**Enclosed SCARA ingot finishing cell**

**Who needs it and why**
Precious-metal refineries still weigh, stamp, number and photograph silver bars at separate benches. Bars get mixed up, and each is lifted many times. They want one enclosed cell with a SCARA robot that finishes and sorts them.

**The work**
- 100 oz bars: 200 × 70 × 21 mm, 3.11 kg. Kilogram bars follow later by changing tooling only.
- Weigh to 0.01 g, stamp with 324 kN, number anywhere in a 130 × 60 mm field, photograph, then check thickness and marking.
- At least 120 bars an hour with one operator.
- Finished bars leave at least five at a time, rejects apart, without anyone entering the cell.
- Loading height 950 to 1200 mm.

**Room and supplies**
- Floor space 3.1 × 2.1 m with everything shut; height 2.6 m.
- Mass up to 2.5 t, on a plain indoor floor.
- 400 V three-phase, 2.6 kW; compressed air at 6 bar.

**Safety**
- The loading side stays open, with no door to work. Distances to moving parts follow ISO 13855.
- Guards take a person leaning on them with 500 N.

**Business**
- 12 cells a year.
- A premium product: accuracy and uptime come before price.
- The maker is a special-machine builder working in sheet, tube and plate. There is no money for moulds or casting patterns, and its own mill travels only 406 × 305 × 254 mm.

The designer's answer:

**What the brief asks of the machine**

- At 120 bars an hour, each bar has 30 s.
- The stamping force of 324 kN is about sixteen times the weight of the whole cell. It must close inside one stiff frame.
- Weighing to 0.01 g must happen beside that press.
- The open side means that distance and stopping time protect the operator.

**1. A dial instead of a line**

In a line, scale (260), press (380), marker (320) and camera tower (280) take 1240 mm. Two conveyors of 679 and a pallet lane of 1007 bring it to 3605 mm, over the 3100 allowed. A robot serving every station would do the steps one after another. On a dial all stations work at once, and a step of 2.4 s leaves 27.6 s for the slowest, less its share of the drawer's stops.

The dial is 888 mm across, with eight pockets at radius 400. Ten would not fit: at radius 340 they have 2 × 340 × tan 18° = 221 mm each, and an insert is 250 wide. Six positions are used.

**2. Bars slide; the dial only pushes**

The bars lie on a fixed aluminium plate with a 5 mm acetal track. The anvil is level with the track, at 1065 mm, so no stamping force reaches the dial. Acetal inserts form the pockets, held by magnets for a later change of bar.

A bought cam indexer gives 150 N m. Dial and eight bars have about 6 kg m². If the move takes only half the cam's turn, 1.2 s, the need is 6 × 3.43 = 21 N m, plus 29 for friction: 50 N m. A protective stop from the peak 1.31 rad/s in 20 ms, half the 40 assumed in section 7, takes 6 × 1.31 / 0.02 = 393 N m, less the friction. The indexer's emergency-stop rating must cover that, or a stronger one be chosen.

**3. A press that closes its own force**

Four columns would put two of them through the dial. A C frame leaves the dial's side open. Two S355 plates, 50 thick, have columns 280 deep, 280 mm from the ram's axis to their middle:

- direct: 324,000 / 28,000 = 12 MPa
- bending: 324,000 × 280 / 1,307,000 = 69 MPa

That is 81 MPa at the inner edge. The R 120 corners raise it to an estimated 126, still to be tested. The throat is milled after plasma cutting, so that no crack starts in a torch groove. The head plate's two seams carry 324,000 / (2 × 300 × 47) = 11.5 MPa of shear.

A bought air-over-oil cylinder is to make the force from 6 bar without a pump. As drawn, its bores give 0.6 × (140 / 19)² × 9852 = 321 kN before friction, just short of 324. The die meets the bar after 55 mm, moves 1.5 more under force for a mark of 0.5, and has 3.5 of stroke left. A spring-shut rod lock of 1400 N holds the ram's 35 kg (343 N) when the air is dumped.

The press stands on its own feet, so the guard frame can be light tube.

**4. A scale that touches nothing else**

The weigh cell stands on a separate pedestal with a 40 mm steel foot. Its pan rises 25 mm through the slide plate and holds the bar 4 mm above the dial. On the worktop the cell would feel every step. Two pins with 2 mm of play in a stay stop a kicked pedestal before the pan crosses its 5 mm gap. The lift raises about 5.6 kg (55 N) with 290 N.

**5. Marking, feeding and checking**

- **Marker:** three bought screw slides travel 150 × 100 × 180 mm. The head weighs about 6.5 kg (64 N); the Z slide gives 150 N and has a brake.
- **Belts:** eight bars drag with 25 × 9.81 × 0.4 = 98 N, or 2.3 N m at the roller. The gearmotor gives 6.
- **Inlet gate:** a pad presses the second bar with 150 N. With friction of 0.6 and 0.2 it holds 120 N against the 85 of the row. The friction is assumed.
- **Checks:** a laser measures thickness at one nest, and a second camera reads the marking at another.

**6. The robot and the way out**

A catalogue SCARA of 650 reach and 6 kg is bought with its controller; at 12 a year, designing an arm makes no sense. The farthest nest is 696 mm from the shoulder. The cups sit 105 beyond the quill, which gives 755.

With a bar, the controller keeps the tool to 10 m/s². Bar and gripper weigh 3.8 kg.

| Axis | Needs | Rated / peak |
|---|---|---|
| Shoulder | 5.3 × 13.2 = 70 N m | 63 / 137 |
| Elbow | 1.0 × 25 = 25 N m | 24 / 56 |
| Lift | 4.5 × 19.8 = 89 N | 190 / 550 |
| Roll | 0.053 × 95 = 5 N m | 4.2 / 12 |

Three needs pass the rated value, but only in short bursts. Two cups hold 268 N against 3.11 × (9.81 + 10 / 0.5) = 93 N.

Three pallets of three pockets lie in a drawer: two for finished bars, one for rejects. A guard lock keeps it shut until the robot is parked.

**7. An open corner without a door**

Light curtains would need a full-height post in the loading corner. Two laser scanners hang under the roof instead. Their fields must stand off by 2000 mm/s × stopping time + 128:

- front: 388 mm from the dial's rim; it has 405
- round end: 392 mm; it has 393.7

The second margin is 1.7 mm. It rests on a stopping time of 0.132 s that must be measured. A stop 1 ms longer uses it up, so at the gearmotor's full 50 rpm, with a step of 1.2 s, nothing would be left for brake wear. The inverter therefore holds the motor to 25 Hz, half its speed: the step takes 2.4 s, and the brake, once it grips, needs half the time.

Scanner and relay take 72 of the 132 ms. If braking takes 40 of the other 60 at full speed, which is assumed, half speed frees 20 ms, or 40 mm, for wear. Should the measured stop leave too little, the step must be slowed further; each second added to it comes off the 27.6 s.

Elsewhere, 5 mm polycarbonate and 2 mm steel panels close the cell. The rear frames are 40 × 40 × 3 aluminium tube. A 500 N push on the middle of one stile bends it to 500 × 1286 / (4 × 5100) = 32 MPa; 6063-T6 yields at about 170.

**Making twelve a year**

- **Frame and roof:** sawn and rolled S235 tube, welded and powder coated.
- **Panels and brackets:** laser cut and folded. Rivet nuts give threads in thin walls, and 2 mm gaps with shims absorb weld distortion.
- **Press frame:** plasma cut, welded, stress-relieved, then milled on a portal mill, since it exceeds the shop's own.
- **Dial, track and inserts:** routed from plate.
- **Hub, rollers, pins and die holder:** turned.
- **Die and anvil:** O1 tool steel, hardened and ground.
- **Curved panes:** drape formed over a simple former.

**Cables and hoses**

Breakers, PLC and safety relay sit on a backplate in the left bay. Many leads rise through bushed holes in the worktop. Robot power, encoder and vacuum lines enter under its base. The marker's moving leads run in rolling loops. Air equipment sits on a plate in the front recess, which stays when its door is lifted off.

**Assembly and service**

1. Weld and coat the frame, set its feet and nuts, hang the curved door.
2. Fit robot controller and backplate.
3. Bolt the indexer under the worktop and lower both in.
4. Set the finished press in the round end and tie it to the worktop.
5. Stand the scale clear and fit its stay.
6. Fit slide plate, track, guide ring, hub and dial, then the conveyors.
7. Fit marker, camera tower, check box, nests and drawer, then the operator panel and the front's steel panels.
8. Fit riser and robot.
9. Add roof, scanners, panes and doors.
10. Wire, pipe, limit the inverter to 25 Hz, measure stopping times and teach.

Four knobs release the dial. A hinged rear frame gives access to the robot, and the press hood's end unscrews.

**Check against the brief**

- **Bar size:** met for 100 oz. Kilogram bars are prepared for with a third cup and loose inserts; their fences, pallets and die are not designed.
- **Weighing, 0.01 g:** the cell resolves it; to be tested beside the working press.
- **Stamping, 324 kN:** not met as drawn, with 321 kN before friction; a larger intensifier is needed, and the cylinder's maker must confirm its force at 6 bar. Frame stress and the welds of head and bed, with their bending, must be worked out for fatigue, then tested.
- **Marking field:** met, 150 × 100 mm.
- **Photograph, thickness and marking checks:** provided; to be tested on real bars.
- **120 bars an hour:** to be tested; marking time and the drawer decide. The cell stands while six finished bars are taken out: 20 s of that would cost each bar 20 / 6 = 3.3 s. The drawer unlocks only once the robot and marker controllers are off the mains, so their restart must be timed as well: every 6 s of it costs each bar another second. Whether one operator keeps up with loading and emptying is to be timed too.
- **Batch of five, rejects apart:** met, six and three pockets.
- **Loading height:** met, 1065 mm.
- **Floor space:** met, about 2735 × 1868 mm over isolator, handles and inlet belt. The open drawer reaches about 690 further.
- **Height:** met, 2334 mm over the roof screws.
- **Mass:** estimated at 2.1 t; to be weighed. A plain concrete floor carries it: even all of it on the press's four 100 mm feet gives 20,600 / (4 × 7854) = 0.7 MPa, and concrete takes 20.
- **Power:** robot 1.2, dial 0.37, marker 0.3 and 24 V supply 0.48 make 2.35 kW before losses. The limit leaves 0.25 for these; they must be worked out, then measured.
- **Air, 6 bar:** open until the press's force is confirmed at the pressure left behind filter and valves.
- **Open loading side:** met, with no door.
- **ISO 13855:** to be tested; a slower stop at the round end would fail it.
- **500 N on guards:** to be tested on panes, panels and doors; the fixed rear frames' stiles carry it.
- **Cost:** not costed.

One more hazard stays open: the robot's full ranges would reach guard and fixtures. The controller's safe zones must be set before it runs.

design.py (build123d, millimetres) builds the pieces and their assembly, and ends with product, the parts list, where each made piece names the folder of its shop programs. Its other words: bodies: what moves as one, the first standing still; joins: how the copies of a body hold; joints: a tree, each at 0 in the pose drawn; after: joints that move first; holds_by: the pair that keeps a setting, or hand, or load; stops: copies that meet at the end of a range; couples: gears, screws, belts and cables; cables: drawn only; order: each copy with the way it comes from, and how far; show: about six seconds of the product at work; yearly: how many are made in a year; spec: the ratings, loads, sizes and flows of such a product; aside: pushed off its place meanwhile; drives: what moves each axis; tools: tool points with their payload; unit: two parts of one bought reducer or screw. Part 1 of 7:

FILE: design.py
"""Ingot finishing cell: a guarded rotary dial with scale, press, dot marker and camera, two belts and a SCARA robot."""
import functools
import math

from build123d import *


UP, DOWN, EAST, WEST, NORTH, SOUTH = (0, 0, 1), (0, 0, -1), (1, 0, 0), (-1, 0, 0), (0, 1, 0), (0, -1, 0)
ON, UNDER = (Align.CENTER, Align.CENTER, Align.MIN), (Align.CENTER, Align.CENTER, Align.MAX)
HERE, FLIP = Location(), Rot(180, 0, 0)
PITCH = {3: 0.5, 4: 0.7, 5: 0.8, 6: 1, 8: 1.25, 10: 1.5, 12: 1.75, 16: 2}  # ISO metric coarse
CLEAR = {3: 3.4, 4: 4.5, 5: 5.5, 6: 6.6, 8: 9, 10: 11, 12: 13.5, 16: 17.5}  # ISO 273 medium
CAP_HEAD = {3: 5.5, 4: 7, 5: 8.5, 6: 10, 8: 13, 10: 16, 12: 18, 16: 24}  # ISO 4762
CAP_KEY = {3: 2.5, 4: 3, 5: 4, 6: 5, 8: 6, 10: 8, 12: 10, 16: 14}
BUTTON_HEAD = {3: 5.7, 4: 7.6, 5: 9.5, 6: 10.5, 8: 14}  # ISO 7380
SMALL_KEY = {3: 2, 4: 2.5, 5: 3, 6: 4, 8: 5}
SINK = 2.24  # head of a countersunk screw over its thread, ISO 10642
RIVET_NUT = {5: (7, 10, 5.5), 6: (9, 11, 6.5), 8: (11, 13, 8)}  # hole, length as set, thread; they take the screws in sheet and tube walls
SHEET, BEND_R = 2, 2  # panels, and the inside radius of their bends
PANE = 5
GAP = 2  # round a door or panel; shims fill it at the screws
DOWEL, DOWEL_TIGHT, DOWEL_EASY = (8, 24), 7.97, 8.03  # ISO 2338, and its reamed holes

STEEL, STRONG_STEEL, SHEET_STEEL, STAINLESS = "mild steel S235", "structural steel S355", "steel DC01", "stainless steel 304"
ALU, ALU_SHEET, ALU_PROFILE, ACETAL = "aluminium 6061-T6", "aluminium 5052-H32", "aluminium 6063-T6", "acetal (POM)"
CHARCOAL, ORANGE, YELLOW, PALE = "#303134 paint", "#e8620a paint", "#e3bd14 paint", "#d4d5d6 paint"
WHITE, BLACK, GREY, SATIN = "white plastic", "black plastic", "#c9cacc plastic", "aluminium"


def facing(origin, way, across=None):
    """A place whose z points along way."""
    return Location(Plane(origin, x_dir=across, z_dir=way))


def spots(place, points, z=0):
    """Places at the points (x, y) of a face that lies z above place."""
    return [place * Pos(x, y, z) for x, y in points]


def grid(xs, ys):
    return [(x, y) for x in xs for y in ys]


def both(size):
    return (-size, size)


def ring(radius, count, start=0):
    return [polar(radius, start + 360 * k / count) for k in range(count)]


def within(outer, inner):
    """Each of the places inner, in each of the places outer."""
    return [a * b for a in outer for b in inner]


def holes(screws, d, depth, place=HERE):
    """Holes of diameter d from the screws' seats to depth, in the piece that stands at place."""
    with Locations(*[place.inverse() * screw * Pos(0, 0, -depth / 2) for screw in screws]):
        Hole(d / 2, depth / 2)


def blind_threads(screws, m, depth, place=HERE):
    """Tapped holes that end depth under the screws' seats; the drill goes three pitches further."""
    holes(screws, m, depth, place)
    holes(screws, round(m - PITCH[m], 1), depth + 3 * PITCH[m], place)


def nut_holes(screws, m, depth, place=HERE):
    holes(screws, RIVET_NUT[m][0], depth, place)


def behind(screws, grip):
    """The faces that the screws draw against."""
    return [screw * Pos(0, 0, -grip) for screw in screws]


def countersinks(screws, m, depth, place=HERE):
    holes(screws, CLEAR[m], depth, place)
    with Locations(*[place.inverse() * screw for screw in screws]):
        Cone(CLEAR[m] / 2, SINK * m / 2, (SINK * m - CLEAR[m]) / 2, align=UNDER, mode=Mode.SUBTRACT)


def counterbores(screws, m, depth, sunk, place=HERE):
    holes(screws, CLEAR[m], depth, place)
    holes([screw * FLIP for screw in screws], CAP_HEAD[m] + 1.5, sunk, place)


def block(xs, ys, zs, r=0, mode=Mode.ADD):
    """A block between two x, two y and two z, with upright edges of radius r."""
    with BuildSketch(Plane.XY.offset(min(zs))) as plan:
        with Locations((sum(xs) / 2, sum(ys) / 2)):
            RectangleRounded(abs(xs[1] - xs[0]), abs(ys[1] - ys[0]), r) if r else Rectangle(abs(xs[1] - xs[0]), abs(ys[1] - ys[0]))
    extrude(plan.sketch, amount=abs(zs[1] - zs[0]), mode=mode)


def boss(d, start, end, points=((0, 0),), plane=Plane.XY, mode=Mode.ADD):
    """Rounds of diameter d at the points of a plane, from start to end along its normal."""
    with BuildSketch(plane.offset(start)) as plan:
        with Locations(*points):
            Circle(d / 2)
    extrude(plan.sketch, amount=end - start, mode=mode)


def prism(points, start, end, plane=Plane.XY, r=0, mode=Mode.ADD):
    """An outline with corners of radius r, from start to end along the plane's normal."""
    with BuildSketch(plane.offset(start)) as plan:
        Polygon(*points, align=None)
        if r:
            fillet(plan.vertices(), r)
    extrude(plan.sketch, amount=end - start, dir=plane.z_dir, mode=mode)


def turned(profile, mode=Mode.ADD):
    """The profile (radius, z), revolved about z."""
    with BuildSketch(Plane.XZ) as section:
        Polygon(*profile, align=None)
    revolve(section.sketch, axis=Axis.Z, mode=mode)


def tube(section, length, plane=Plane.YZ, start=0):
    """A length of rectangular tube (width, height, wall) along the plane's normal."""
    w, h, wall = section
    with BuildSketch(plane.offset(start)) as across:
        RectangleRounded(w, h, 1.5 * wall)
        RectangleRounded(w - 2 * wall, h - 2 * wall, 0.5 * wall, mode=Mode.SUBTRACT)
    extrude(across.sketch, amount=length)


def rolled_tube(section, radius, angle):
    """The same tube, rolled about z from the x axis on."""
    w, h, wall = section
    with BuildSketch(Plane.XZ) as across:
        with Locations((radius, 0)):
            RectangleRounded(w, h, 1.5 * wall)
            RectangleRounded(w - 2 * wall, h - 2 * wall, 0.5 * wall, mode=Mode.SUBTRACT)
    revolve(across.sketch, axis=Axis.Z, revolution_arc=angle)


def rolled_sheet(radius, t, height, angle):
    with BuildSketch(Plane.XZ) as across:
        with Locations((radius, 0)):
            Rectangle(t, height, align=(Align.MIN, Align.MIN))
    revolve(across.sketch, axis=Axis.Z, revolution_arc=angle)


def folded(path, start, end, plane=Plane.XY, t=SHEET, r=BEND_R):
    """Sheet folded along path, which is the sharp outline of one face; the metal lies to its left. r: one inside radius, or one for each bend."""
    face = [Vector(*p) for p in path]
    ways = [(b - a).normalized() for a, b in zip(face, face[1:])]
    left = [Vector(-w.Y, w.X) for w in ways]
    back = [p + (a + b) * (t / (1 + a.dot(b))) for p, a, b in zip(face, left[:1] + left, left + left[-1:])]
    with BuildSketch(plane.offset(start)) as section:
        Polygon(*face, *back[::-1], align=None)
        for k in range(1, len(face) - 1):
            inside = r[k - 1] if isinstance(r, tuple) else r
            corners = (back[k], face[k]) if ways[k - 1].cross(ways[k]).Z > 0 else (face[k], back[k])
            for corner, radius in zip(corners, (inside, inside + t)):
                fillet(section.vertices().sort_by_distance(corner)[0], radius)
    extrude(section.sketch, amount=end - start, dir=plane.z_dir)


def hex_socket(key, top, depth):
    with BuildSketch(Plane.XY.offset(top)) as socket:
        RegularPolygon(key / 2, 6, major_radius=False)
    extrude(socket.sketch, amount=-depth, mode=Mode.SUBTRACT)


def tapped(screws, m, start, end, place=HERE):
    """The threads of a bought unit at place, from start to end under the screws' seats."""
    point = lambda screw, depth: [round(v, 3) for v in (place.inverse() * screw * Pos(0, 0, -depth)).position]
    return [{"male": False, "d": m, "pitch": PITCH[m], "from": point(screw, start), "to": point(screw, end)} for screw in screws]


def thread(d, pitch, start, end, male=True):
    """A thread on the z axis of a bought part."""
    return [{"male": male, "d": d, "pitch": pitch, "from": [0, 0, start], "to": [0, 0, end]}]


# ---------------------------------------------------------------- standard parts

@functools.cache
def make_cap_screw(m, length):
    with BuildPart() as screw:
        turned([(0, -length), (m / 2, -length), (m / 2, 0), (CAP_HEAD[m] / 2, 0), (CAP_HEAD[m] / 2, m), (0, m)])
        hex_socket(CAP_KEY[m], m, 0.55 * m)
    return screw.part


@functools.cache
def make_button_screw(m, length):
    r, h = BUTTON_HEAD[m] / 2, 0.55 * m
    with BuildPart() as screw:
        turned([(0, -length), (m / 2, -length), (m / 2, 0), (r, 0), (0.9 * r, 0.4 * h), (0.45 * r, h), (0, h)])
        hex_socket(SMALL_KEY[m], h, 0.6 * h)
    return screw.part


@functools.cache
def make_flat_screw(m, length):
    with BuildPart() as screw:
        turned([(0, -length), (m / 2, -length), (m / 2, (1 - SINK) * m / 2), (SINK * m / 2, 0), (0, 0)])
        hex_socket(SMALL_KEY[m], 0, 0.4 * m)
    return screw.part


@functools.cache
def make_pane_screw(m, length, washer):
    """Button head screw with a wide captive washer."""
    with BuildPart() as screw:
        with Locations((0, 0, m / 4)):
            add(make_button_screw(m, length + m / 4))
        boss(washer, 0, m / 4)
    return screw.part


@functools.cache
def make_set_screw(m, length):
    with BuildPart() as screw:
        turned([(0, -length), (0.38 * m, -length), (m / 2, 0.12 * m - length), (m / 2, 0), (0, 0)])
        hex_socket(m / 2, 0, 0.39 * length)
    return screw.part


@functools.cache
def make_nut(m, flats, height):
    with BuildPart() as nut:
        with BuildSketch():
            RegularPolygon(flats / 2, 6, major_radius=False)
        extrude(amount=height)
        Hole(m / 2)
    return nut.part


@functools.cache
def make_rivet_nut(m):
    hole, length, threaded = RIVET_NUT[m]
    neck = hole / 2 - 0.8
    with BuildPart() as nut:  # as set, without its small head, its knurl and its fold
        turned([(neck, 0), (neck, threaded - length), (m / 2, threaded - length), (m / 2, -length), (hole / 2, -length), (hole / 2, 0)])
    return nut.part


@functools.cache
def make_foot(m, base, height, stud):
    """Levelling foot; it stands on z = 0, and its stud starts at height."""
    with BuildPart() as foot:
        turned([(0, 0), (base / 2, 0), (base / 2, 0.3 * height), (0.3 * base, 0.55 * height), (0.7 * m, 0.7 * height), (0, 0.7 * height)])
        with BuildSketch(Plane.XY.offset(0.7 * height)):
            RegularPolygon(0.6 * m, 6, major_radius=False)
        extrude(amount=0.3 * height)
        boss(m, height, height + stud)
    return foot.part


@functools.cache
def make_knob(d, height, m, stud):
    """Mushroom knob with a threaded stud."""
    with BuildPart() as knob:
        turned([(0, -stud), (m / 2, -stud), (m / 2, 0), (0.27 * d, 0), (0.22 * d, 0.5 * height), (d / 2, 0.75 * height), (d / 2, 0.92 * height), (0.42 * d, height), (0, height)])
    return knob.part


@functools.cache
def make_spacer(d, length, bore):
    with BuildPart() as spacer:
        c = min(0.5, (d - bore) / 8)
        turned([(bore / 2, 0), (d / 2 - c, 0), (d / 2, c), (d / 2, length - c), (d / 2 - c, length), (bore / 2, length)])
    return spacer.part


@functools.cache
def make_dowel(d, length):
    with BuildPart() as dowel:
        turned([(0, 0), (0.4 * d, 0), (d / 2, 0.1 * d), (d / 2, length - 0.1 * d), (0.4 * d, length), (0, length)])
    return dowel.part


def dowel_holes(joints, d, below, above, place=HERE):
    """Reamed holes that reach below and above the faces that the dowels cross."""
    holes([joint * Pos(0, 0, above) for joint in joints], d, below + above, place)


# ---------------------------------------------------------------- frame and roof
# x = 0 is the centre of the round end. Tubes are (width, height, wall).

LEFT, HALF = -1820, 800
FLOOR_GAP, TOP, EAVES = 20, 965, 2255
POST, RAIL, BEARER, JAMB, TRANSOM, BOW_POST = (100, 100, 4), (100, 80, 4), (60, 60, 4), (50, 100, 3), (100, 60, 3), (80, 80, 3)
FLANGE, RIM, ROOF_BEAM = (100, 30, 3), (40, 40, 3), (100, 40, 3)
CAP, WORKTOP = 8, 15
INNER = HALF - POST[0]  # inner faces of posts and rails
MID = HALF - POST[0] / 2  # their centre line
BAY = (LEFT + POST[0], -POST[0])  # between the posts of a long side
BEARER_X = (-1660, -1080, -520)
MULLION_X, MID_POST_X, TRANSOM_Z = -1278, -720, 1180
LOCK_Z = 800
BOW_ANGLE, BOW_FACE = 24, HALF + SHEET  # the two posts of the round end
BOW_RAIL_Z = (740, 840)
AIR_POST_X, AIR_POST_IN = (-885, -295), 57  # they carry the air plate behind its door
RIM_R, ROOF_BAR_Y, ROOF_BOLT_IN = 735, 250, 22
RIM_Z = EAVES + FLANGE[1] + RIM[1] / 2
ROOF_TOP = RIM_Z + RIM[1] / 2
PLUG_HOLE = 9

# The walls: x runs to the right as seen from outside, y is the height, z points outward.
FRONT = facing((0, -HALF, 0), SOUTH, EAST)
REAR = facing((LEFT, HALF, 0), NORTH, WEST)
END = facing((LEFT, 0, 0), WEST, SOUTH)

AT_FRONT_POST = Pos(LEFT + POST[0] / 2, -MID, FLOOR_GAP)
AT_REAR_POST = Pos(LEFT + POST[0] / 2, MID, FLOOR_GAP)
AT_BOW_CORNER = Pos(-POST[0] / 2, MID, FLOOR_GAP)
AT_SHORT_POST = Pos(-POST[0] / 2, -MID, FLOOR_GAP)
AT_PLINTHS = [wall * Pos(BAY[0], FLOOR_GAP + RAIL[1] / 2, -RAIL[0] / 2) * Rot(-90, 0, 0) for wall in (FRONT, REAR)]
AT_FRONT_RAIL, AT_REAR_RAIL = [Pos(BAY[0], y, TOP - RAIL[1] / 2) for y in both(MID)]
AT_END_PLINTH, AT_END_RAIL = [Pos(LEFT + RAIL[0] / 2, -INNER, z) * Rot(0, 0, 90) for z in (FLOOR_GAP + RAIL[1] / 2, TOP - RAIL[1] / 2)]
AT_LOCK_RAILS = [wall * Pos(BAY[0], LOCK_Z, -SHEET - RIM[0] / 2) for wall in (FRONT, REAR)]
AT_END_LOCK_RAIL = END * Pos(-INNER, LOCK_Z, -SHEET - RIM[0] / 2)
AT_BEARERS = [Pos(x, -INNER, TOP - WORKTOP - BEARER[1] / 2) * Rot(0, 0, 90) for x in BEARER_X]
AT_FLOOR_BEARERS = [Pos(x, -INNER, FLOOR_GAP + 10 + BEARER[1] / 2) * Rot(0, 0, 90) for x in BEARER_X[:2]]
FOOT_PLATE, FOOT_PLATE_Z = (120, 120, 20), 60
FOOT_XY = grid((-1520, -860, -260), both(INNER - FOOT_PLATE[1] / 2))
AT_FOOT_PLATES = spots(HERE, FOOT_XY, FOOT_PLATE_Z)
AT_MID_POST, AT_MULLION = Pos(MID_POST_X, -MID, TOP), Pos(MULLION_X, -MID, TRANSOM_Z + TRANSOM[1] / 2)
AT_AIR_POSTS = [Pos(x, AIR_POST_IN + RIM[0] / 2 - HALF, FLOOR_GAP + RAIL[1]) for x in AIR_POST_X]
AT_TRANSOM = Pos(BAY[0], -MID, TRANSOM_Z)
AT_FLOOR_RING = Pos(0, 0, FLOOR_GAP + FLANGE[1] / 2) * Rot(0, 0, -90)
AT_BOW_POSTS = [Rot(0, 0, a) * Pos(BOW_FACE - BOW_POST[0] / 2, 0, FLOOR_GAP + FLANGE[1]) for a in both(BOW_ANGLE)]
BOW_RAIL_R = HALF - RIM[0] / 2
POST_ANGLE = math.degrees(math.asin(BOW_POST[1] / 2 / (HALF - RIM[0])))  # what half a post takes of the circle
DOOR_ARC, REAR_ARC = (POST_ANGLE - BOW_ANGLE, BOW_ANGLE - POST_ANGLE), (BOW_ANGLE + POST_ANGLE, 90)
AT_DOOR_BOW = Pos(0, 0, BOW_RAIL_Z[1]) * Rot(0, 0, DOOR_ARC[0])
AT_REAR_BOWS = [Pos(0, 0, z) * Rot(0, 0, REAR_ARC[0]) for z in BOW_RAIL_Z]
AT_POST_CAPS = [Pos(x, y, EAVES - CAP) * Rot(0, 0, 0 if y < 0 else 180) for x, y in ((LEFT + POST[0] / 2, -MID), (LEFT + POST[0] / 2, MID), (-POST[0] / 2, MID))]
AT_JAMB_CAPS = [Pos(x, -MID, EAVES - CAP) for x in (MULLION_X, MID_POST_X)]
AT_BOW_CAPS = [Rot(0, 0, a) * Pos(BOW_FACE - BOW_POST[0] / 2, 0, EAVES - CAP) * Rot(0, 0, 90) for a in both(BOW_ANGLE)]
ROOF_BOLTS = [cap * Pos(0, ROOF_BOLT_IN - size / 2, CAP + FLANGE[2]) for caps, size in ((AT_POST_CAPS + AT_JAMB_CAPS, POST[1]), (AT_BOW_CAPS, BOW_POST[1])) for cap in caps]

AT_FRONT_FLANGE, AT_REAR_FLANGE = [Pos(LEFT, y, EAVES + FLANGE[1] / 2) for y in both(MID)]
AT_END_FLANGE = Pos(LEFT + FLANGE[0] / 2, -HALF, EAVES + FLANGE[1] / 2) * Rot(0, 0, 90)
AT_ROOF_RING = Pos(0, 0, EAVES + FLANGE[1] / 2) * Rot(0, 0, -90)
RIM_LEFT = LEFT + HALF - RIM_R  # centre line of the rim at the left end
AT_FRONT_RIM, AT_REAR_RIM = [Pos(RIM_LEFT - RIM[0] / 2, y, RIM_Z) for y in both(RIM_R)]
AT_END_RIM = Pos(RIM_LEFT, -RIM_R - RIM[0] / 2, RIM_Z) * Rot(0, 0, 90)
AT_RIM_BOW = Pos(0, 0, RIM_Z) * Rot(0, 0, -90)
AT_ROOF_BEAM = Pos(-ROOF_BEAM[0] / 2, RIM[0] / 2 - RIM_R, RIM_Z) * Rot(0, 0, 90)
AT_ROOF_BARS = [Pos(RIM_LEFT + RIM[0] / 2, y, RIM_Z) for y in both(ROOF_BAR_Y)]
AT_BOW_BARS = [Pos(0, -ROOF_BAR_Y, RIM_Z), Pos(0, ROOF_BAR_Y, RIM_Z) * FLIP]
STUB, STUB_TAB = 95, (65, 8)
AT_STUB = Pos(-POST[0] / 2, -MID, EAVES - STUB)
AT_STUB_TABS = [AT_STUB * Rot(0, 0, a) * facing((POST[0] / 2, 0, STUB - STUB_TAB[0]), EAST, NORTH) for a in (90, 180)]
RING_COVER = (34, 130)  # over the bolts of the two bow posts
AT_RING_COVERS = [Rot(0, 0, a) * Pos(HALF - 23, 0, EAVES + FLANGE[1]) for a in both(BOW_ANGLE)]
RING_COVER_SCREWS = within(AT_RING_COVERS, spots(HERE, grid((0,), both(50)), SHEET))
# Two laser scanners under the roof close the open side with upright fields that meet at the short post, at the distances of ISO 13855 from dial and die.
# The front field leans out and ends at the worktop. The bow's runs down to the floor, and has a scanner of longer range.
# A scanner: body width, from its axis to its lugs' face, body length, head d, whole length, scan plane, middle of the lugs.
SCANNER, BOW_SCANNER = (80, 40, 55, 66, 95, 67, 20), (102, 61, 100, 88, 152, 116, 50)
SCANNER_LUG, SCANNER_TAB = (16, 6, 24), (120, 100, 5)
FRONT_FIELD, BOW_FIELD = (-135, 9), (-58, 684)  # the front scanner's x and lean; the bow field's bearing and distance from the centre
AT_SCANNERS = [Pos(FRONT_FIELD[0], -INNER, EAVES + 11) * Rot(90 - FRONT_FIELD[1], 0, 0) * Pos(0, -SCANNER[1], -SCANNER_TAB[1]),
               Rot(0, 0, BOW_FIELD[0]) * facing((BOW_FIELD[1] + BOW_SCANNER[5], 0, EAVES - BOW_SCANNER[1]), WEST, SOUTH)]


def lug_screws(scanner):
    return [facing((x, scanner[1] - SCANNER_LUG[1], scanner[6]), SOUTH) for x in both((scanner[0] + SCANNER_LUG[0]) / 2)]


SCANNER_SCREWS = [place * screw for place, scanner in zip(AT_SCANNERS, (SCANNER, BOW_SCANNER)) for screw in lug_screws(scanner)]


def round_face(angles, heights, radius):
    """Screws that point at the centre of the round end."""
    return [Rot(0, 0, a) * facing((radius, 0, z), EAST, NORTH) for a in angles for z in heights]


def mitre(origin, way):
    """Saws off what lies along way from origin."""
    split(bisect_by=Plane(origin, z_dir=way), keep=Keep.BOTTOM)


def make_front_post():
    with BuildPart() as post:
        tube(POST, EAVES - CAP - FLOOR_GAP, Plane.XY)
        nut_holes(TRAY_SCREWS + COLUMN_BACK_SCREWS + SIDE_PANE_SCREWS, 5, 14, AT_FRONT_POST)
        holes(LAMP_SCREWS, 4, 18, AT_FRONT_POST)
        holes([AT_LAMP], 13, 6, AT_FRONT_POST)  # the lamp's lead
        holes(CABLE_PORTS, GROMMET_HOLE, 6, AT_FRONT_POST)
        holes(spots(FRONT, grid((LEFT + 28, LEFT + 72), (120,))), CLEAR[6], 6, AT_FRONT_POST)
    return post.part


def make_rear_post():
    with BuildPart() as post:
        tube(POST, EAVES - CAP - FLOOR_GAP, Plane.XY)
        nut_holes(SIDE_PANE_SCREWS, 5, 14, AT_REAR_POST)
        holes(ISOLATOR_SCREWS, 4, 14, AT_REAR_POST)
        holes([AT_ISOLATOR, MAINS_PORT], GROMMET_HOLE, 6, AT_REAR_POST)
    return post.part


def make_bow_corner():
    with BuildPart() as post:
        tube(POST, EAVES - CAP - FLOOR_GAP, Plane.XY)
        nut_holes(INNER_WALL_SCREWS, 5, 10, AT_BOW_CORNER)
    return post.part


def make_short_post():
    with BuildPart() as post:
        tube(POST, TOP - CAP - FLOOR_GAP, Plane.XY)
        nut_holes(INNER_WALL_SCREWS, 5, 10, AT_SHORT_POST)
        holes(spots(FRONT, grid((-72, -28), (120,)) + grid((-85,), (900, 940))) + [facing((0, -INNER - 20, 930), EAST)], CLEAR[6], 6, AT_SHORT_POST)
    return post.part


@functools.cache
def make_cap(section):
    with BuildPart() as cap:
        block(both(section[0] / 2), both(section[1] / 2), (0, CAP), 1.5 * section[2])
        with Locations((0, ROOF_BOLT_IN - section[1] / 2)):
            Hole(4)  # M8
    return cap.part


@functools.cache
def make_plinth():
    with BuildPart() as rail:
        tube(RAIL, BAY[1] - BAY[0])
        holes(spots(FRONT, grid((BAY[0] + 22, BAY[1] - 22), (FLOOR_GAP + 24,))), 16, 6, AT_PLINTHS[0])
        nut_holes(AT_DOOR_PINS, 6, 6, AT_PLINTHS[0])
    return rail.part


def make_end_plinth():
    with BuildPart() as rail:
        tube(RAIL, 2 * INNER)
        nut_holes(AT_DOOR_PINS, 6, 6, AT_END_PLINTH)
    return rail.part


@functools.cache
def make_air_post():
    with BuildPart() as post:
        tube(RIM, TOP - FLOOR_GAP - 2 * RAIL[1], Plane.XY)
        nut_holes(AIR_PLATE_SCREWS, 5, 10, AT_AIR_POSTS[0])
    return post.part


def make_top_rail(place, length):
    with BuildPart() as rail:
        tube(RAIL, length)
        nut_holes(FASCIA_LOCKS + REAR_FRAME_SCREWS, 6, 10, place)
        nut_holes(SIDE_RAIL_SCREWS, 5, 14, place)
        nut_holes(behind(GUARD_SWITCH_SCREWS[2:], GUARD_SWITCH[2]), 5, 6, place)
    return rail.part


@functools.cache
def make_lock_rail(place, length):
    with BuildPart() as rail:
        tube(RIM, length)
        nut_holes(DOOR_LOCKS + DOOR_EARTHS, 6, 10, place)
    return rail.part


@functools.cache
def make_bearer():
    with BuildPart() as bearer:
        tube(BEARER, 2 * INNER)
        nut_holes(WORKTOP_SCREWS, 8, 24, AT_BEARERS[0])
        nut_holes(BACKPLATE_SCREWS, 6, 10, AT_BEARERS[0])
    return bearer.part


@functools.cache
def make_floor_bearer():
    with BuildPart() as bearer:
        tube(BEARER, 2 * INNER)
        nut_holes(BACKPLATE_SCREWS + CONTROLLER_TRAY_SCREWS + [FRAME_EARTH], 6, 10, AT_FLOOR_BEARERS[0])
    return bearer.part


@functools.cache
def make_foot_plate():
    with BuildPart() as plate:
        Box(*FOOT_PLATE, align=ON)
        Hole(8)  # M16
    return plate.part


def make_jamb(place):
    with BuildPart() as jamb:
        tube(JAMB, EAVES - CAP - place.position.Z, Plane.XY)
        nut_holes(TRAY_SCREWS + COLUMN_BACK_SCREWS, 5, 12, place)
    return jamb.part


def make_transom():
    with BuildPart() as transom:
        tube(TRANSOM, MID_POST_X - JAMB[0] / 2 - BAY[0])
    return transom.part


def make_floor_ring():
    with BuildPart() as rail:
        rolled_tube(FLANGE, MID, 180)
        holes(round_face((-78, -56, -34), (FLOOR_GAP + FLANGE[1] / 2,), HALF + 1), PLUG_HOLE, 6, AT_FLOOR_RING)
        nut_holes(REAR_SKIRT_SCREWS, 6, 10, AT_FLOOR_RING)
    return rail.part


def make_bow_post(place):
    with BuildPart() as post:
        tube(BOW_POST, EAVES - CAP - place.position.Z, Plane.XY)
        nut_holes(HINGE_SCREWS[:4], 5, 10, place)
        holes(HINGE_PORTS, 8, 6, place)  # the guard switches' lead
        holes([HINGE_POST_PORT], GROMMET_HOLE, 6, place)
        holes([AT_POST_BUFFER], 6, 6, place)
    return post.part


@functools.cache
def make_bow_rail(arc):
    with BuildPart() as rail:
        rolled_tube(RIM, BOW_RAIL_R, arc[1] - arc[0])
        nut_holes(round_face(screw_angles(arc, PANE_SCREWS), (0,), HALF + 1), 6, 6, Rot(0, 0, arc[0]))
    return rail.part


def make_long_flange(place):
    side = math.copysign(1, place.position.Y)
    with BuildPart() as rail:
        tube(FLANGE, -LEFT)
        mitre((FLANGE[0] / 2, 0, 0), (-1, -side, 0))
        counterbores(ROOF_BOLTS, 8, FLANGE[2], FLANGE[1], place)
        nut_holes(REAR_FRAME_SCREWS, 6, 10, place)
    return rail.part


def make_end_flange():
    with BuildPart() as rail:
        tube(FLANGE, 2 * HALF)
        mitre((FLANGE[0] / 2, 0, 0), (-1, -1, 0))
        mitre((2 * HALF - FLANGE[0] / 2, 0, 0), (1, -1, 0))
        nut_holes(SIDE_RAIL_SCREWS, 5, 14, AT_END_FLANGE)
    return rail.part


def make_roof_ring():
    with BuildPart() as rail:
        rolled_tube(FLANGE, MID, 180)
        counterbores(ROOF_BOLTS[-2:], 8, FLANGE[2], FLANGE[1], AT_ROOF_RING)
        nut_holes(BOW_PANE_SCREWS, 6, 12, AT_ROOF_RING)
        nut_holes(SCANNER_SCREWS[2:] + RING_COVER_SCREWS, 5, 12, AT_ROOF_RING)
    return rail.part


def make_long_rim(place):
    side = math.copysign(1, place.position.Y)
    with BuildPart() as rim:
        tube(RIM, -place.position.X)
        mitre((RIM[0] / 2, 0, 0), (-1, -side, 0))
        nut_holes(ROOF_PANE_SCREWS, 5, 12, place)
        holes([facing((x, side * RIM[0] / 2, -5), (0, side, 0)) for x in (100, 290, 480, 670, 860, 1050, 1240, 1430, 1620)], PLUG_HOLE, 5)
    return rim.part


def make_end_rim():
    with BuildPart() as rim:
        tube(RIM, 2 * RIM_R + RIM[0])
        mitre((RIM[0] / 2, 0, 0), (-1, -1, 0))
        mitre((2 * RIM_R + RIM[0] / 2, 0, 0), (1, -1, 0))
    return rim.part


def make_rim_bow():
    with BuildPart() as rim:
        rolled_tube(RIM, RIM_R, 180)
        nut_holes(HALF_PANE_SCREWS, 5, 12, AT_RIM_BOW)
        holes(round_face(range(-80, 81, 20), (RIM_Z - 5,), RIM_R + RIM[0] / 2 + 1), PLUG_HOLE, 6, AT_RIM_BOW)
    return rim.part


def make_roof_beam():
    with BuildPart() as beam:
        tube(ROOF_BEAM, 2 * RIM_R - RIM[0])
        nut_holes(HALF_PANE_SCREWS, 5, 12, AT_ROOF_BEAM)
    return beam.part


@functools.cache
def make_roof_bar():
    with BuildPart() as bar:
        tube(RIM, -ROOF_BEAM[0] - RIM_LEFT - RIM[0] / 2)
        nut_holes(ROOF_PANE_SCREWS, 5, 12, AT_ROOF_BARS[0])
    return bar.part


@functools.cache
def make_bow_bar():
    """Its end is sawn along the chord of the bow."""
    outer, inner = [math.sqrt((RIM_R - RIM[0] / 2) ** 2 - y ** 2) for y in (ROOF_BAR_Y + RIM[0] / 2, ROOF_BAR_Y - RIM[0] / 2)]
    with BuildPart() as bar:
        tube(RIM, inner + 1)
        mitre(((outer + inner) / 2, 0, 0), (RIM[0], outer - inner, 0))
    return bar.part


def make_stub():
    """It hides the front scanner, and takes a post where the open side is to have doors."""
    with BuildPart() as stub:
        tube(POST, STUB, Plane.XY)
        holes([facing((POST[0] / 2, y, 55), EAST) for y in both(20)], CLEAR[6], 6)
    return stub.part


@functools.cache
def make_stub_tab():
    with BuildPart() as tab:
        block(both(30), (0, STUB_TAB[0]), (0, STUB_TAB[1]), 3)
    return tab.part


@functools.cache
def make_ring_cover():
    with BuildPart() as cover:
        block(both(RING_COVER[0] / 2), both(RING_COVER[1] / 2), (0, SHEET), 5)
        holes(RING_COVER_SCREWS[:2], CLEAR[5], SHEET, AT_RING_COVERS[0])
    return cover.part


def make_scanner(size):
    """It sweeps the plane across its head, and hangs on the two lugs at its top."""
    (w, top, length, d, tip, _, lug_z), (lug, lug_t, lug_w) = size, SCANNER_LUG
    with BuildPart() as scanner:
        block(both(w / 2), (-w / 2, top), (0, length), 6)
        turned([(0, length), (d / 2 - 4, length), (d / 2, tip - 8), (d / 2, tip - 2), (d / 2 - 2, tip), (0, tip)])
        block(both(w / 2 + lug), (top - lug_t, top), (lug_z - lug_w / 2, lug_z + lug_w / 2))
        holes(lug_screws(size), CLEAR[5], lug_t)
    return scanner.part


def make_scanner_tab():
    w, length, t = SCANNER_TAB
    with BuildPart() as tab:
        prism([(-w / 2, 0), (w / 2, 0), (w / 2, length), (-w / 2, length)], -SCANNER[1] - t, -SCANNER[1], Plane.XZ, 5)
        holes(SCANNER_SCREWS[:2], 5, SCANNER_LUG[1] + t, AT_SCANNERS[0])  # M5
    return tab.part


# ---------------------------------------------------------------- doors, panels and glazing

# A lower bay: its two edges, the ends of its orange strips, the x of the door's locks and of the fascia's.
SHORT_BAY = ((BAY[0] + GAP, -1063), (BAY[0] + GAP, -1175), (-1674, -1225), (-1642, -1252))
LONG_BAY = ((-1061, BAY[1] - GAP), (-1015, -160), (-968, -215), (-981, -199))
END_BAY = (both(INNER - GAP), both(650), both(600), ())
DOOR_TOP, DOOR_STEP, SILL_BACK, SILL_FRONT, DOOR_FOOT, RECESS, DOOR_LIP = 860, 703, 276, 254, 102, 45, 35
STRIP, UPPER_STRIP, LOWER_STRIP = 1.5, (724, 855), (108, 240)
FASCIA_LOCK_Z, LOCK_HEAD = 927, 28
VENT_SLOT, VENT_PITCH, VENT_ROWS, VENT_X, VENT_Z = (30, 6), (70, 14), 8, (-1555, -1355), (352, 611)
SILL_ANGLE = math.degrees(math.atan2(RECESS, SILL_BACK - SILL_FRONT))
WALL_BAYS = [(FRONT, SHORT_BAY), (REAR, SHORT_BAY), (FRONT, LONG_BAY), (REAR, LONG_BAY), (END, END_BAY)]
DOOR_LOCKS = [wall * Pos(x, LOCK_Z, STRIP) for wall, bay in WALL_BAYS for x in bay[2]]
FASCIA_LOCKS = [wall * Pos(x, FASCIA_LOCK_Z, SHEET) for wall, bay in WALL_BAYS for x in bay[3]]
DOOR_PIN, DOOR_PIN_IN = (10, 11), 20  # a door stands on the collars of two pins, and is lifted off them
AT_DOOR_PINS = [wall * facing((x, FLOOR_GAP + RAIL[1], -DOOR_PIN_IN), NORTH) for wall, bay in WALL_BAYS for x in bay[2]]
STUD_X, STUD_Z, DOOR_EARTH_X = (-1130, -1130, -994, -994, -68), 675, (-1062, -1062, 0)  # each door's earth lead goes to its lock rail
AT_EARTH_STUDS = [wall * Pos(x, STUD_Z, -RECESS - SHEET) * FLIP for (wall, _), x in zip(WALL_BAYS, STUD_X)]
DOOR_EARTHS = [wall * Pos(x, LOCK_Z, -SHEET - RIM[0]) * FLIP for wall, x in zip((FRONT, REAR, END), DOOR_EARTH_X)]
TOP_SLOTS, TOP_SLOT_Z = {SHORT_BAY: ((-1640, -1500), (-1420, -1280)), LONG_BAY: ((-800, -410),), END_BAY: ()}, 690
AIR_OPEN, AIR_FRAME_T = ((-900, -280), (295, 645)), 4  # the door comes off over the air plate, which stays on the frame
AIR_FRAME_SCREWS = spots(FRONT, grid((-912, -590, -268), (288, 666)) + grid((-912, -268), (370, 600)), -RECESS)
AIR_PLATE = ((-915, -265), (285, 660), 5)
AIR_PLATE_SCREWS = spots(FRONT, grid(AIR_POST_X, (325, 630)), AIR_PLATE[2] - AIR_POST_IN)
AIR_PORTS = [(-850, 485), (-667, 485), (-520, 365), (-440, 365), (-360, 365), (-440, 555), (-729, 575)]  # hoses and leads pass through the plate

COLUMN, WINDOW = (BAY[0], MULLION_X - JAMB[0] / 2), (MULLION_X + JAMB[0] / 2, MID_POST_X - JAMB[0] / 2)
APRON = (BAY[0], WINDOW[1])
UPPER_Z, APRON_Z = (TRANSOM_Z + TRANSOM[1] / 2 + GAP, EAVES - GAP), (TOP + GAP, TRANSOM_Z - TRANSOM[1] / 2 - GAP)
TRAY_LIP, TRAY_SCREW_IN = 40, 26
COLUMN_SCREWS, WINDOW_SCREWS, APRON_SCREWS = [
    [FRONT * facing((edge + way[0] * (GAP + SHEET), z, -TRAY_SCREW_IN), way) for edge, way in zip(edges, (EAST, WEST)) for z in heights]
    for edges, heights in ((COLUMN, (1240, 1800, 2200)), (WINDOW, (1280, 1740, 2160)), (APRON, (1000, 1115)))]
TRAY_SCREWS = COLUMN_SCREWS + WINDOW_SCREWS + APRON_SCREWS
COLUMN_BACK_SCREWS = [FRONT * Pos(x, z, -POST[1] - SHEET) * FLIP for x in (COLUMN[0] - 20, COLUMN[1] + 20) for z in (1260, 1720, 2180)]
CABLE_PORTS = [facing((BAY[0], -MID + 10, z), EAST) for z in (600, 1300)]  # the panel's cables run inside the post
WINDOW_MID, WINDOW_OPEN, WINDOW_FRAME, WINDOW_R, FRAME_T = (-996, 1738), (402, 962), (474, 1022), 35, 3
AT_WINDOW = FRONT * Pos(*WINDOW_MID)
WINDOW_PANE_SCREWS = spots(AT_WINDOW, grid(both(219), (-496, -248, 0, 248, 496)) + grid((0,), both(496)), PANE + FRAME_T)
TERMINAL_X, TERMINAL_Z = (-1415, -1029), (1032, 1143)
AT_LAMP, LAMP = FRONT * Pos(LEFT + POST[0] / 2, 2141), (92, 66, 10)
LAMP_SCREWS = spots(AT_LAMP, grid(both(36), (0,)), LAMP[2] - 3)

AT_PANEL = FRONT * Pos(-1516, 1472)  # the operator panel
BEZEL, BEZEL_OPEN, PLATE_T = (316, 416, 20), (256, 356), 3
SCREEN, SCREEN_Y, SCREEN_BODY = (244, 188, 5), 68, (220, 164, 45)
BEZEL_SCREWS = [place * FLIP for place in spots(AT_PANEL, grid(both(143), both(150)), -SHEET)]
SCREEN_SCREWS = [place * FLIP for place in spots(AT_PANEL, grid(both(117), (SCREEN_Y - 70, SCREEN_Y + 70)))]
BUTTON_X, BUTTON_Y, BUTTON_HOLE = (-100, -32, 36), (-75, -140), 22.5
AT_BUTTONS = spots(AT_PANEL, [(x, y) for y in BUTTON_Y for x in BUTTON_X], PLATE_T)
AT_STOP_BUTTON, STOP_LABEL = AT_PANEL * Pos(94, -108, PLATE_T), (60, 1.5)

INNER_WALL_X, INNER_WALL_Z = -98, (FLOOR_GAP + RAIL[1], TOP - WORKTOP - GAP)
INNER_WALL_PORTS = [(0, 760), (-270, 895), (300, 660)]  # to the press, the scale and the curved door
INNER_WALL_SCREWS = [facing((-55, side * (INNER - GAP - SHEET), z), (0, -side, 0)) for side in (-1, 1) for z in (200, 520, 840)]
SIDE_PANE = (740, (928, EAVES + FLANGE[1]))  # it laps the frame all round
SIDE_PANE_SCREWS = spots(END, grid(both(SIDE_PANE[0] - 18), (1140, 1610, 2080)), PANE)
SIDE_RAIL_SCREWS = spots(END, [(x, z) for z in (TOP - 20, EAVES + FLANGE[1] / 2) for x in range(-650, 651, 260)], PANE)
REAR_FRAME_W, REAR_FRAME_PITCH = 528, 544
REAR_FRAME_H = EAVES - TOP - 2 * GAP
AT_REAR_FRAMES = [REAR * Pos(sum(BAY) / 2 + k * REAR_FRAME_PITCH, (TOP + EAVES) / 2, -RIM[0] / 2) for k in (-1, 0, 1)]
AT_REAR_DOOR, STILE_X = AT_REAR_FRAMES[1], (REAR_FRAME_W - RIM[0]) / 2  # the middle frame is the robot's access door
AT_STILES, AT_DOOR_STILES = [[AT_REAR_FRAMES[k] * Rot(0, 0, turn) * Pos(-STILE_X, -REAR_FRAME_H / 2) * Rot(0, 0, 90) for k, turn in stiles]
                             for stiles in (((0, 0), (0, 180), (2, 180)), ((1, 0), (1, 180), (2, 0)))]
AT_REAR_PANES = [frame * Rot(0, 0, turn) for frame, turn in zip(AT_REAR_FRAMES, (0, 0, 180))]
AT_FRAME_RAILS = within(AT_REAR_FRAMES, [Rot(0, 0, a) * Pos(RIM[0] - REAR_FRAME_W / 2, (RIM[0] - REAR_FRAME_H) / 2) for a in (0, 180)])
REAR_FRAME_SCREWS = [frame * facing((x, side * (REAR_FRAME_H / 2 - RIM[2]), 0), (0, -side, 0)) for side in (-1, 1) for frame in AT_REAR_FRAMES[::2] for x in (-170, 0, 170)]
REAR_PANE_SCREWS = within(AT_REAR_FRAMES, spots(HERE, grid(both(STILE_X), both(450)), RIM[0] / 2 + PANE))

PANE_SEAM, PANE_HOLE = -30, 7.5  # the panes grow with the heat
ROOF_PANE = (RIM_LEFT - 15, PANE_SEAM - 1)
AT_ROOF_PANES = [Pos(0, 2 * ROOF_BAR_Y * k, ROOF_TOP) for k in (-1, 0, 1)]
ROOF_PANE_SCREWS = within(AT_ROOF_PANES, spots(HERE, grid((-1630, -900, -200), both(ROOF_BAR_Y - 11)), PANE))
HALF_PANE_SCREWS = spots(HERE, [polar(RIM_R, a) for a in (-70, -35, 0, 35, 70)] + grid((PANE_SEAM + 14,), both(450)), ROOF_TOP + PANE)
SKIRT_Z, BOW_PANE_Z = (FLOOR_GAP + 4, 818), (BOW_RAIL_Z[1] - 16, EAVES + FLANGE[1] - 2)
DOOR_SKIRT_Z = (FLOOR_GAP + FLANGE[1] + GAP, SKIRT_Z[1])
SKIRT_GAP, RIB_GAP = 0.1, 1.5  # degrees at each end
PANE_SCREWS, PANE_BORDER = 4, 34  # a curved pane's screws along each edge, and the width of the front one's frame
DRAPED = 4.75  # the long rear pane thins in forming
FRAME_ARC = DOOR_ARC[1] - DOOR_ARC[0] - 2 * (SKIRT_GAP + math.degrees(PANE_BORDER / HALF))
AT_PANE_FRAME = Pos(0, 0, BOW_PANE_Z[0]) * Rot(0, 0, -FRAME_ARC / 2)


def screw_angles(arc, count=2):
    return [arc[0] + 6 + (arc[1] - arc[0] - 12) * k / (count - 1) for k in range(count)]


BOW_PANE_SCREWS = [screw for arc, grip in ((DOOR_ARC, PANE + SHEET), (REAR_ARC, DRAPED)) for screw in round_face(screw_angles(arc, PANE_SCREWS), (BOW_RAIL_Z[1], EAVES + FLANGE[1] / 2), HALF + grip)]
BOW_PANE_NUTS = [nut for arc in (DOOR_ARC, REAR_ARC) for nut in round_face(screw_angles(arc, PANE_SCREWS), (BOW_RAIL_Z[1], EAVES + FLANGE[1] / 2), HALF)]
REAR_SKIRT_SCREWS = round_face(screw_angles(REAR_ARC), (FLOOR_GAP + FLANGE[1] / 2, BOW_RAIL_Z[0]), BOW_FACE)
LOCK_ANGLE, LOCK_DEPTH, LOCK_CAM, KEEPER_T = DOOR_ARC[0] + 6, 18, (48, 12, 4), 15
AT_SKIRT_LOCK = round_face([LOCK_ANGLE], BOW_RAIL_Z[:1], BOW_FACE)[0] * Rot(0, 0, 180)
TONGUE_SCREW = AT_SKIRT_LOCK * Pos(0, 0, -LOCK_DEPTH - LOCK_CAM[2]) * FLIP
AT_LOCK_NUT = AT_SKIRT_LOCK * Pos(0, 0, -SHEET - 0.15) * FLIP  # its corners bear on the curve
AT_DOOR_RIBS = [Pos(0, 0, z) * Rot(0, 0, DOOR_ARC[0] + RIB_GAP) for z in (80, 790)]
AT_POST_BUFFER = Rot(0, 0, -BOW_ANGLE) * facing((BOW_FACE - BOW_POST[0] / 2, -BOW_POST[1] / 2, 110), SOUTH)
HINGE_Z, HINGE_L, HINGE_LEAF, HINGE_HOLES, KNUCKLE, DOOR_SWING = (140, 660), 60, 43, 31, 14, 110
HINGE_AXIS = KNUCKLE / 2 + 1  # over the leaves' backs
AT_POST_LEAVES = [Rot(0, 0, BOW_ANGLE) * facing((BOW_FACE, -HINGE_HOLES, z), EAST, NORTH) for z in HINGE_Z]
LEAF_TURN = -2 * math.degrees(math.atan2(HINGE_HOLES, BOW_FACE + HINGE_AXIS))  # the door's leaf lies on the curve
AT_DOOR_LEAVES = [Rot(0, 0, BOW_ANGLE + LEAF_TURN) * facing((BOW_FACE, HINGE_HOLES, z), EAST, NORTH) for z in HINGE_Z]
HINGE_SCREWS = within(AT_POST_LEAVES, spots(HERE, grid((HINGE_HOLES,), both(18)), 3)) + within(AT_DOOR_LEAVES, spots(HERE, grid((-HINGE_HOLES,), both(18)), 3))
HINGE_PORTS = [leaf * Pos(HINGE_HOLES, 0, 0) for leaf in AT_POST_LEAVES]
HINGE_POST_PORT = HINGE_PORTS[1] * Pos(0, 0, -BOW_POST[0]) * FLIP
REAR_HINGE_Z, REAR_DOOR_SWING = both(540), round(DOOR_SWING + LEAF_TURN, 1)  # the same hinge, lying flat
AT_REAR_HINGES = spots(AT_REAR_DOOR, grid((REAR_FRAME_PITCH / 2,), REAR_HINGE_Z), RIM[0] / 2)
REAR_HINGE_SCREWS = [screw for x in (HINGE_HOLES, -HINGE_HOLES) for screw in within(AT_REAR_HINGES, spots(HERE, grid((x,), both(18)), 3))]
AT_REAR_HANDLE = AT_REAR_DOOR * Pos(-STILE_X, 0, RIM[0] / 2)

@functools.cache
def make_door(bay, air=False):
    with BuildPart() as door:
        folded([(DOOR_TOP, -DOOR_LIP), (DOOR_TOP, 0), (DOOR_STEP, 0), (DOOR_STEP, -RECESS), (SILL_BACK, -RECESS), (SILL_FRONT, 0), (DOOR_FOOT, 0), (DOOR_FOOT, -DOOR_LIP)], *bay[0], Plane.YZ)
        holes(spots(HERE, grid(bay[2], (LOCK_Z,))), CLEAR[6], SHEET)
        if bay == SHORT_BAY:
            with BuildSketch(Plane.XY.offset(-RECESS)):
                for row in range(VENT_ROWS):
                    with Locations(*grid(VENT_X, [z + (row - (VENT_ROWS - 1) / 2) * VENT_PITCH[1] for z in VENT_Z])):
                        with GridLocations(VENT_PITCH[0], 0, 2 + row % 2, 1):
                            SlotOverall(*VENT_SLOT)
            extrude(amount=-SHEET, mode=Mode.SUBTRACT)
        for ends in TOP_SLOTS[bay]:
            block(ends, (TOP_SLOT_Z - 3, TOP_SLOT_Z + 3), (-RECESS - SHEET, -RECESS), 2, Mode.SUBTRACT)
        holes([facing((x, DOOR_FOOT + SHEET, -DOOR_PIN_IN), NORTH) for x in bay[2]], DOOR_PIN[0] + 2, SHEET)
        if air:
            block(*AIR_OPEN, (-RECESS - SHEET, -RECESS), 5, Mode.SUBTRACT)
            holes(AIR_FRAME_SCREWS, CLEAR[4], SHEET, FRONT)
    return door.part


def make_air_frame():
    """Stiffens the door's opening, and closes the gap to the air plate."""
    back = (-RECESS - SHEET - AIR_FRAME_T, -RECESS - SHEET)
    with BuildPart() as frame:
        block((-925, -255), (281, 680), back, 5)
        block(*AIR_OPEN, back, 5, Mode.SUBTRACT)
        holes(AIR_FRAME_SCREWS, 4, SHEET + AIR_FRAME_T, FRONT)
    return frame.part


@functools.cache
def make_door_pin():
    r, top = DOOR_PIN[0] / 2, GAP + DOOR_PIN[1]
    with BuildPart() as pin:
        turned([(0, -12), (3, -12), (3, 0), (10, 0), (10, GAP), (r, GAP), (r, top - 4), (r - 2, top), (0, top)])
        hex_socket(4, top, 4)
    return pin.part


@functools.cache
def make_stud(m, length, foot_d, foot_h):
    with BuildPart() as stud:
        turned([(0, 0), (foot_d / 2, 0), (foot_d / 2, foot_h), (m / 2, foot_h), (m / 2, foot_h + length), (0, foot_h + length)])
    return stud.part


@functools.cache
def make_buffer(d, height, m, stud):
    """Rubber buffer on a threaded stud."""
    with BuildPart() as buffer:
        turned([(0, -stud), (m / 2, -stud), (m / 2, 0), (d / 2, 0), (d / 2, height - 1), (d / 2 - 1, height), (0, height)])
    return buffer.part


@functools.cache
def make_strip(bay, heights):
    with BuildPart() as strip:
        block(bay[1], heights, (0, STRIP), 2)
        if heights == UPPER_STRIP:
            with Locations(*grid(bay[2], (LOCK_Z,))):
                Hole(CLEAR[6] / 2)
    return strip.part


@functools.cache
def make_sill(bay):
    with BuildPart() as sill:
        block(bay[0], both(22), (0, 0.8), 1)
    return sill.part


def on_sill(walls):
    return [wall * Pos(0, (SILL_BACK + SILL_FRONT) / 2, -RECESS / 2) * Rot(-SILL_ANGLE, 0, 0) for wall in walls]


@functools.cache
def make_fascia(bay):
    with BuildPart() as fascia:
        block(bay[0], (TOP - RAIL[1], TOP), (0, SHEET), 2)
        with Locations(*grid(bay[3], (FASCIA_LOCK_Z,))):
            Hole(CLEAR[6] / 2)
    return fascia.part


@functools.cache
def make_lock():
    with BuildPart() as lock:
        turned([(0, -16), (3, -16), (3, 0), (LOCK_HEAD / 2, 0), (LOCK_HEAD / 2, 3), (LOCK_HEAD / 2 - 3, 6), (0, 6)])
        hex_socket(5, 6, 4)
    return lock.part


def tray(edges, heights, screws):
    """A panel whose sides are folded in and screwed to the posts, over shims."""
    left, right = edges[0] + GAP, edges[1] - GAP
    folded([(right, -TRAY_LIP), (right, 0), (left, 0), (left, -TRAY_LIP)], -heights[1], -heights[0], Plane.XZ)
    holes(screws, CLEAR[5], SHEET, FRONT)


def make_column_panel():
    x, y, _ = (FRONT.inverse() * AT_PANEL).position
    with BuildPart() as panel:
        tray(COLUMN, UPPER_Z, COLUMN_SCREWS)
        block((x - 131, x + 131), (y - 181, y + 181), (-SHEET, 0), 10, Mode.SUBTRACT)
        holes(BEZEL_SCREWS, CLEAR[5], SHEET, FRONT)
    return panel.part


def make_column_back():
    with BuildPart() as back:
        block((COLUMN[0] - 35, COLUMN[1] + 35), UPPER_Z, (-POST[1] - SHEET, -POST[1]), 5)
        holes(COLUMN_BACK_SCREWS, CLEAR[5], SHEET, FRONT)
    return back.part


def make_window_panel():
    with BuildPart() as panel:
        tray(WINDOW, UPPER_Z, WINDOW_SCREWS)
        with BuildSketch():
            with Locations(WINDOW_MID):
                RectangleRounded(*WINDOW_OPEN, WINDOW_R)
        extrude(amount=-SHEET, mode=Mode.SUBTRACT)
        nut_holes(WINDOW_PANE_SCREWS, 5, 12, FRONT)
    return panel.part


def make_window_pane():
    with BuildPart() as pane:
        with BuildSketch():
            RectangleRounded(*WINDOW_FRAME, 10)
        extrude(amount=PANE)
        holes(WINDOW_PANE_SCREWS, PANE_HOLE, 10, AT_WINDOW)
    return pane.part


def make_window_frame():
    with BuildPart() as frame:
        with BuildSketch(Plane.XY.offset(PANE)):
            RectangleRounded(*WINDOW_FRAME, 10)
            RectangleRounded(*WINDOW_OPEN, WINDOW_R, mode=Mode.SUBTRACT)
        extrude(amount=FRAME_T)
        holes(WINDOW_PANE_SCREWS, CLEAR[5], FRAME_T, AT_WINDOW)
    return frame.part


def make_apron():
    with BuildPart() as apron:
        tray(APRON, APRON_Z, APRON_SCREWS)
        block((TERMINAL_X[0] - 4, TERMINAL_X[1] + 4), (TERMINAL_Z[0] - 4, APRON_Z[1] + 10), (-SHEET, 0), 3, Mode.SUBTRACT)
    return apron.part


def make_bezel():
    with BuildPart() as bezel:
        with BuildSketch(Plane.XY.offset(PLATE_T)):
            RectangleRounded(*BEZEL[:2], 42)
        extrude(amount=BEZEL[2])
        fillet(bezel.faces().sort_by(Axis.Z)[-1].edges(), 10)
        with BuildSketch(Plane.XY.offset(PLATE_T)):
            RectangleRounded(*BEZEL_OPEN, 14)
        extrude(amount=BEZEL[2], mode=Mode.SUBTRACT)
        blind_threads(BEZEL_SCREWS, 5, 18, AT_PANEL)
    return bezel.part


def make_control_plate():
    with BuildPart() as plate:
        with BuildSketch():
            RectangleRounded(BEZEL[0] - 4, BEZEL[1] - 4, 40)
            with Locations((0, SCREEN_Y)):
                RectangleRounded(SCREEN_BODY[0] + 1, SCREEN_BODY[1] + 1, 2, mode=Mode.SUBTRACT)
        extrude(amount=PLATE_T)
        holes(BEZEL_SCREWS, CLEAR[5], 10, AT_PANEL)
        holes(SCREEN_SCREWS, CLEAR[3], PLATE_T, AT_PANEL)
        holes(AT_BUTTONS + [AT_STOP_BUTTON], BUTTON_HOLE, PLATE_T, AT_PANEL)
    return plate.part


AT_SCREEN = AT_PANEL * Pos(0, SCREEN_Y, PLATE_T)


def make_screen():
    with BuildPart() as screen:
        block(both(SCREEN[0] / 2), both(SCREEN[1] / 2), (0, SCREEN[2] + 3), 5)
        block(both(SCREEN_BODY[0] / 2), both(SCREEN_BODY[1] / 2), (-SCREEN_BODY[2], 0), 4)
        block(both(SCREEN[0] / 2 - 8), both(SCREEN[1] / 2 - 8), (SCREEN[2] + 2, SCREEN[2] + 3), 0, Mode.SUBTRACT)
        holes(SCREEN_SCREWS, 3, 9.5, AT_SCREEN)
    return screen.part


@functools.cache
def make_button(kind):
    """Operator for a 22.5 hole, with its contact block."""
    head = {"push": [(15, 0), (15, 9), (11.5, 11), (11, 13), (0, 13)], "turn": [(15, 0), (15, 9), (12, 12), (0, 12)], "stop": [(15, 0), (15, 12), (11, 14), (11, 24), (20, 26), (20, 34), (14, 39), (0, 40)]}[kind]
    with BuildPart() as button:
        turned([(0, -18), (11, -18), (11, 0), *head])
        block(both(7), both(7), (-48, -18), 1)
        if kind == "turn":
            block(both(3.5), both(12), (12, 26), 2)
    return button.part


def make_lamp():
    with BuildPart() as lamp:
        block(both(LAMP[0] / 2), both(LAMP[1] / 2), (0, LAMP[2]), 4)
        counterbores(LAMP_SCREWS, 4, LAMP[2], 3, AT_LAMP)
        block(both(LAMP[0] / 2), (10, 12), (LAMP[2] - 1, LAMP[2]), 0, Mode.SUBTRACT)
        block(both(LAMP[0] / 2), (-12, -10), (LAMP[2] - 1, LAMP[2]), 0, Mode.SUBTRACT)
    return lamp.part
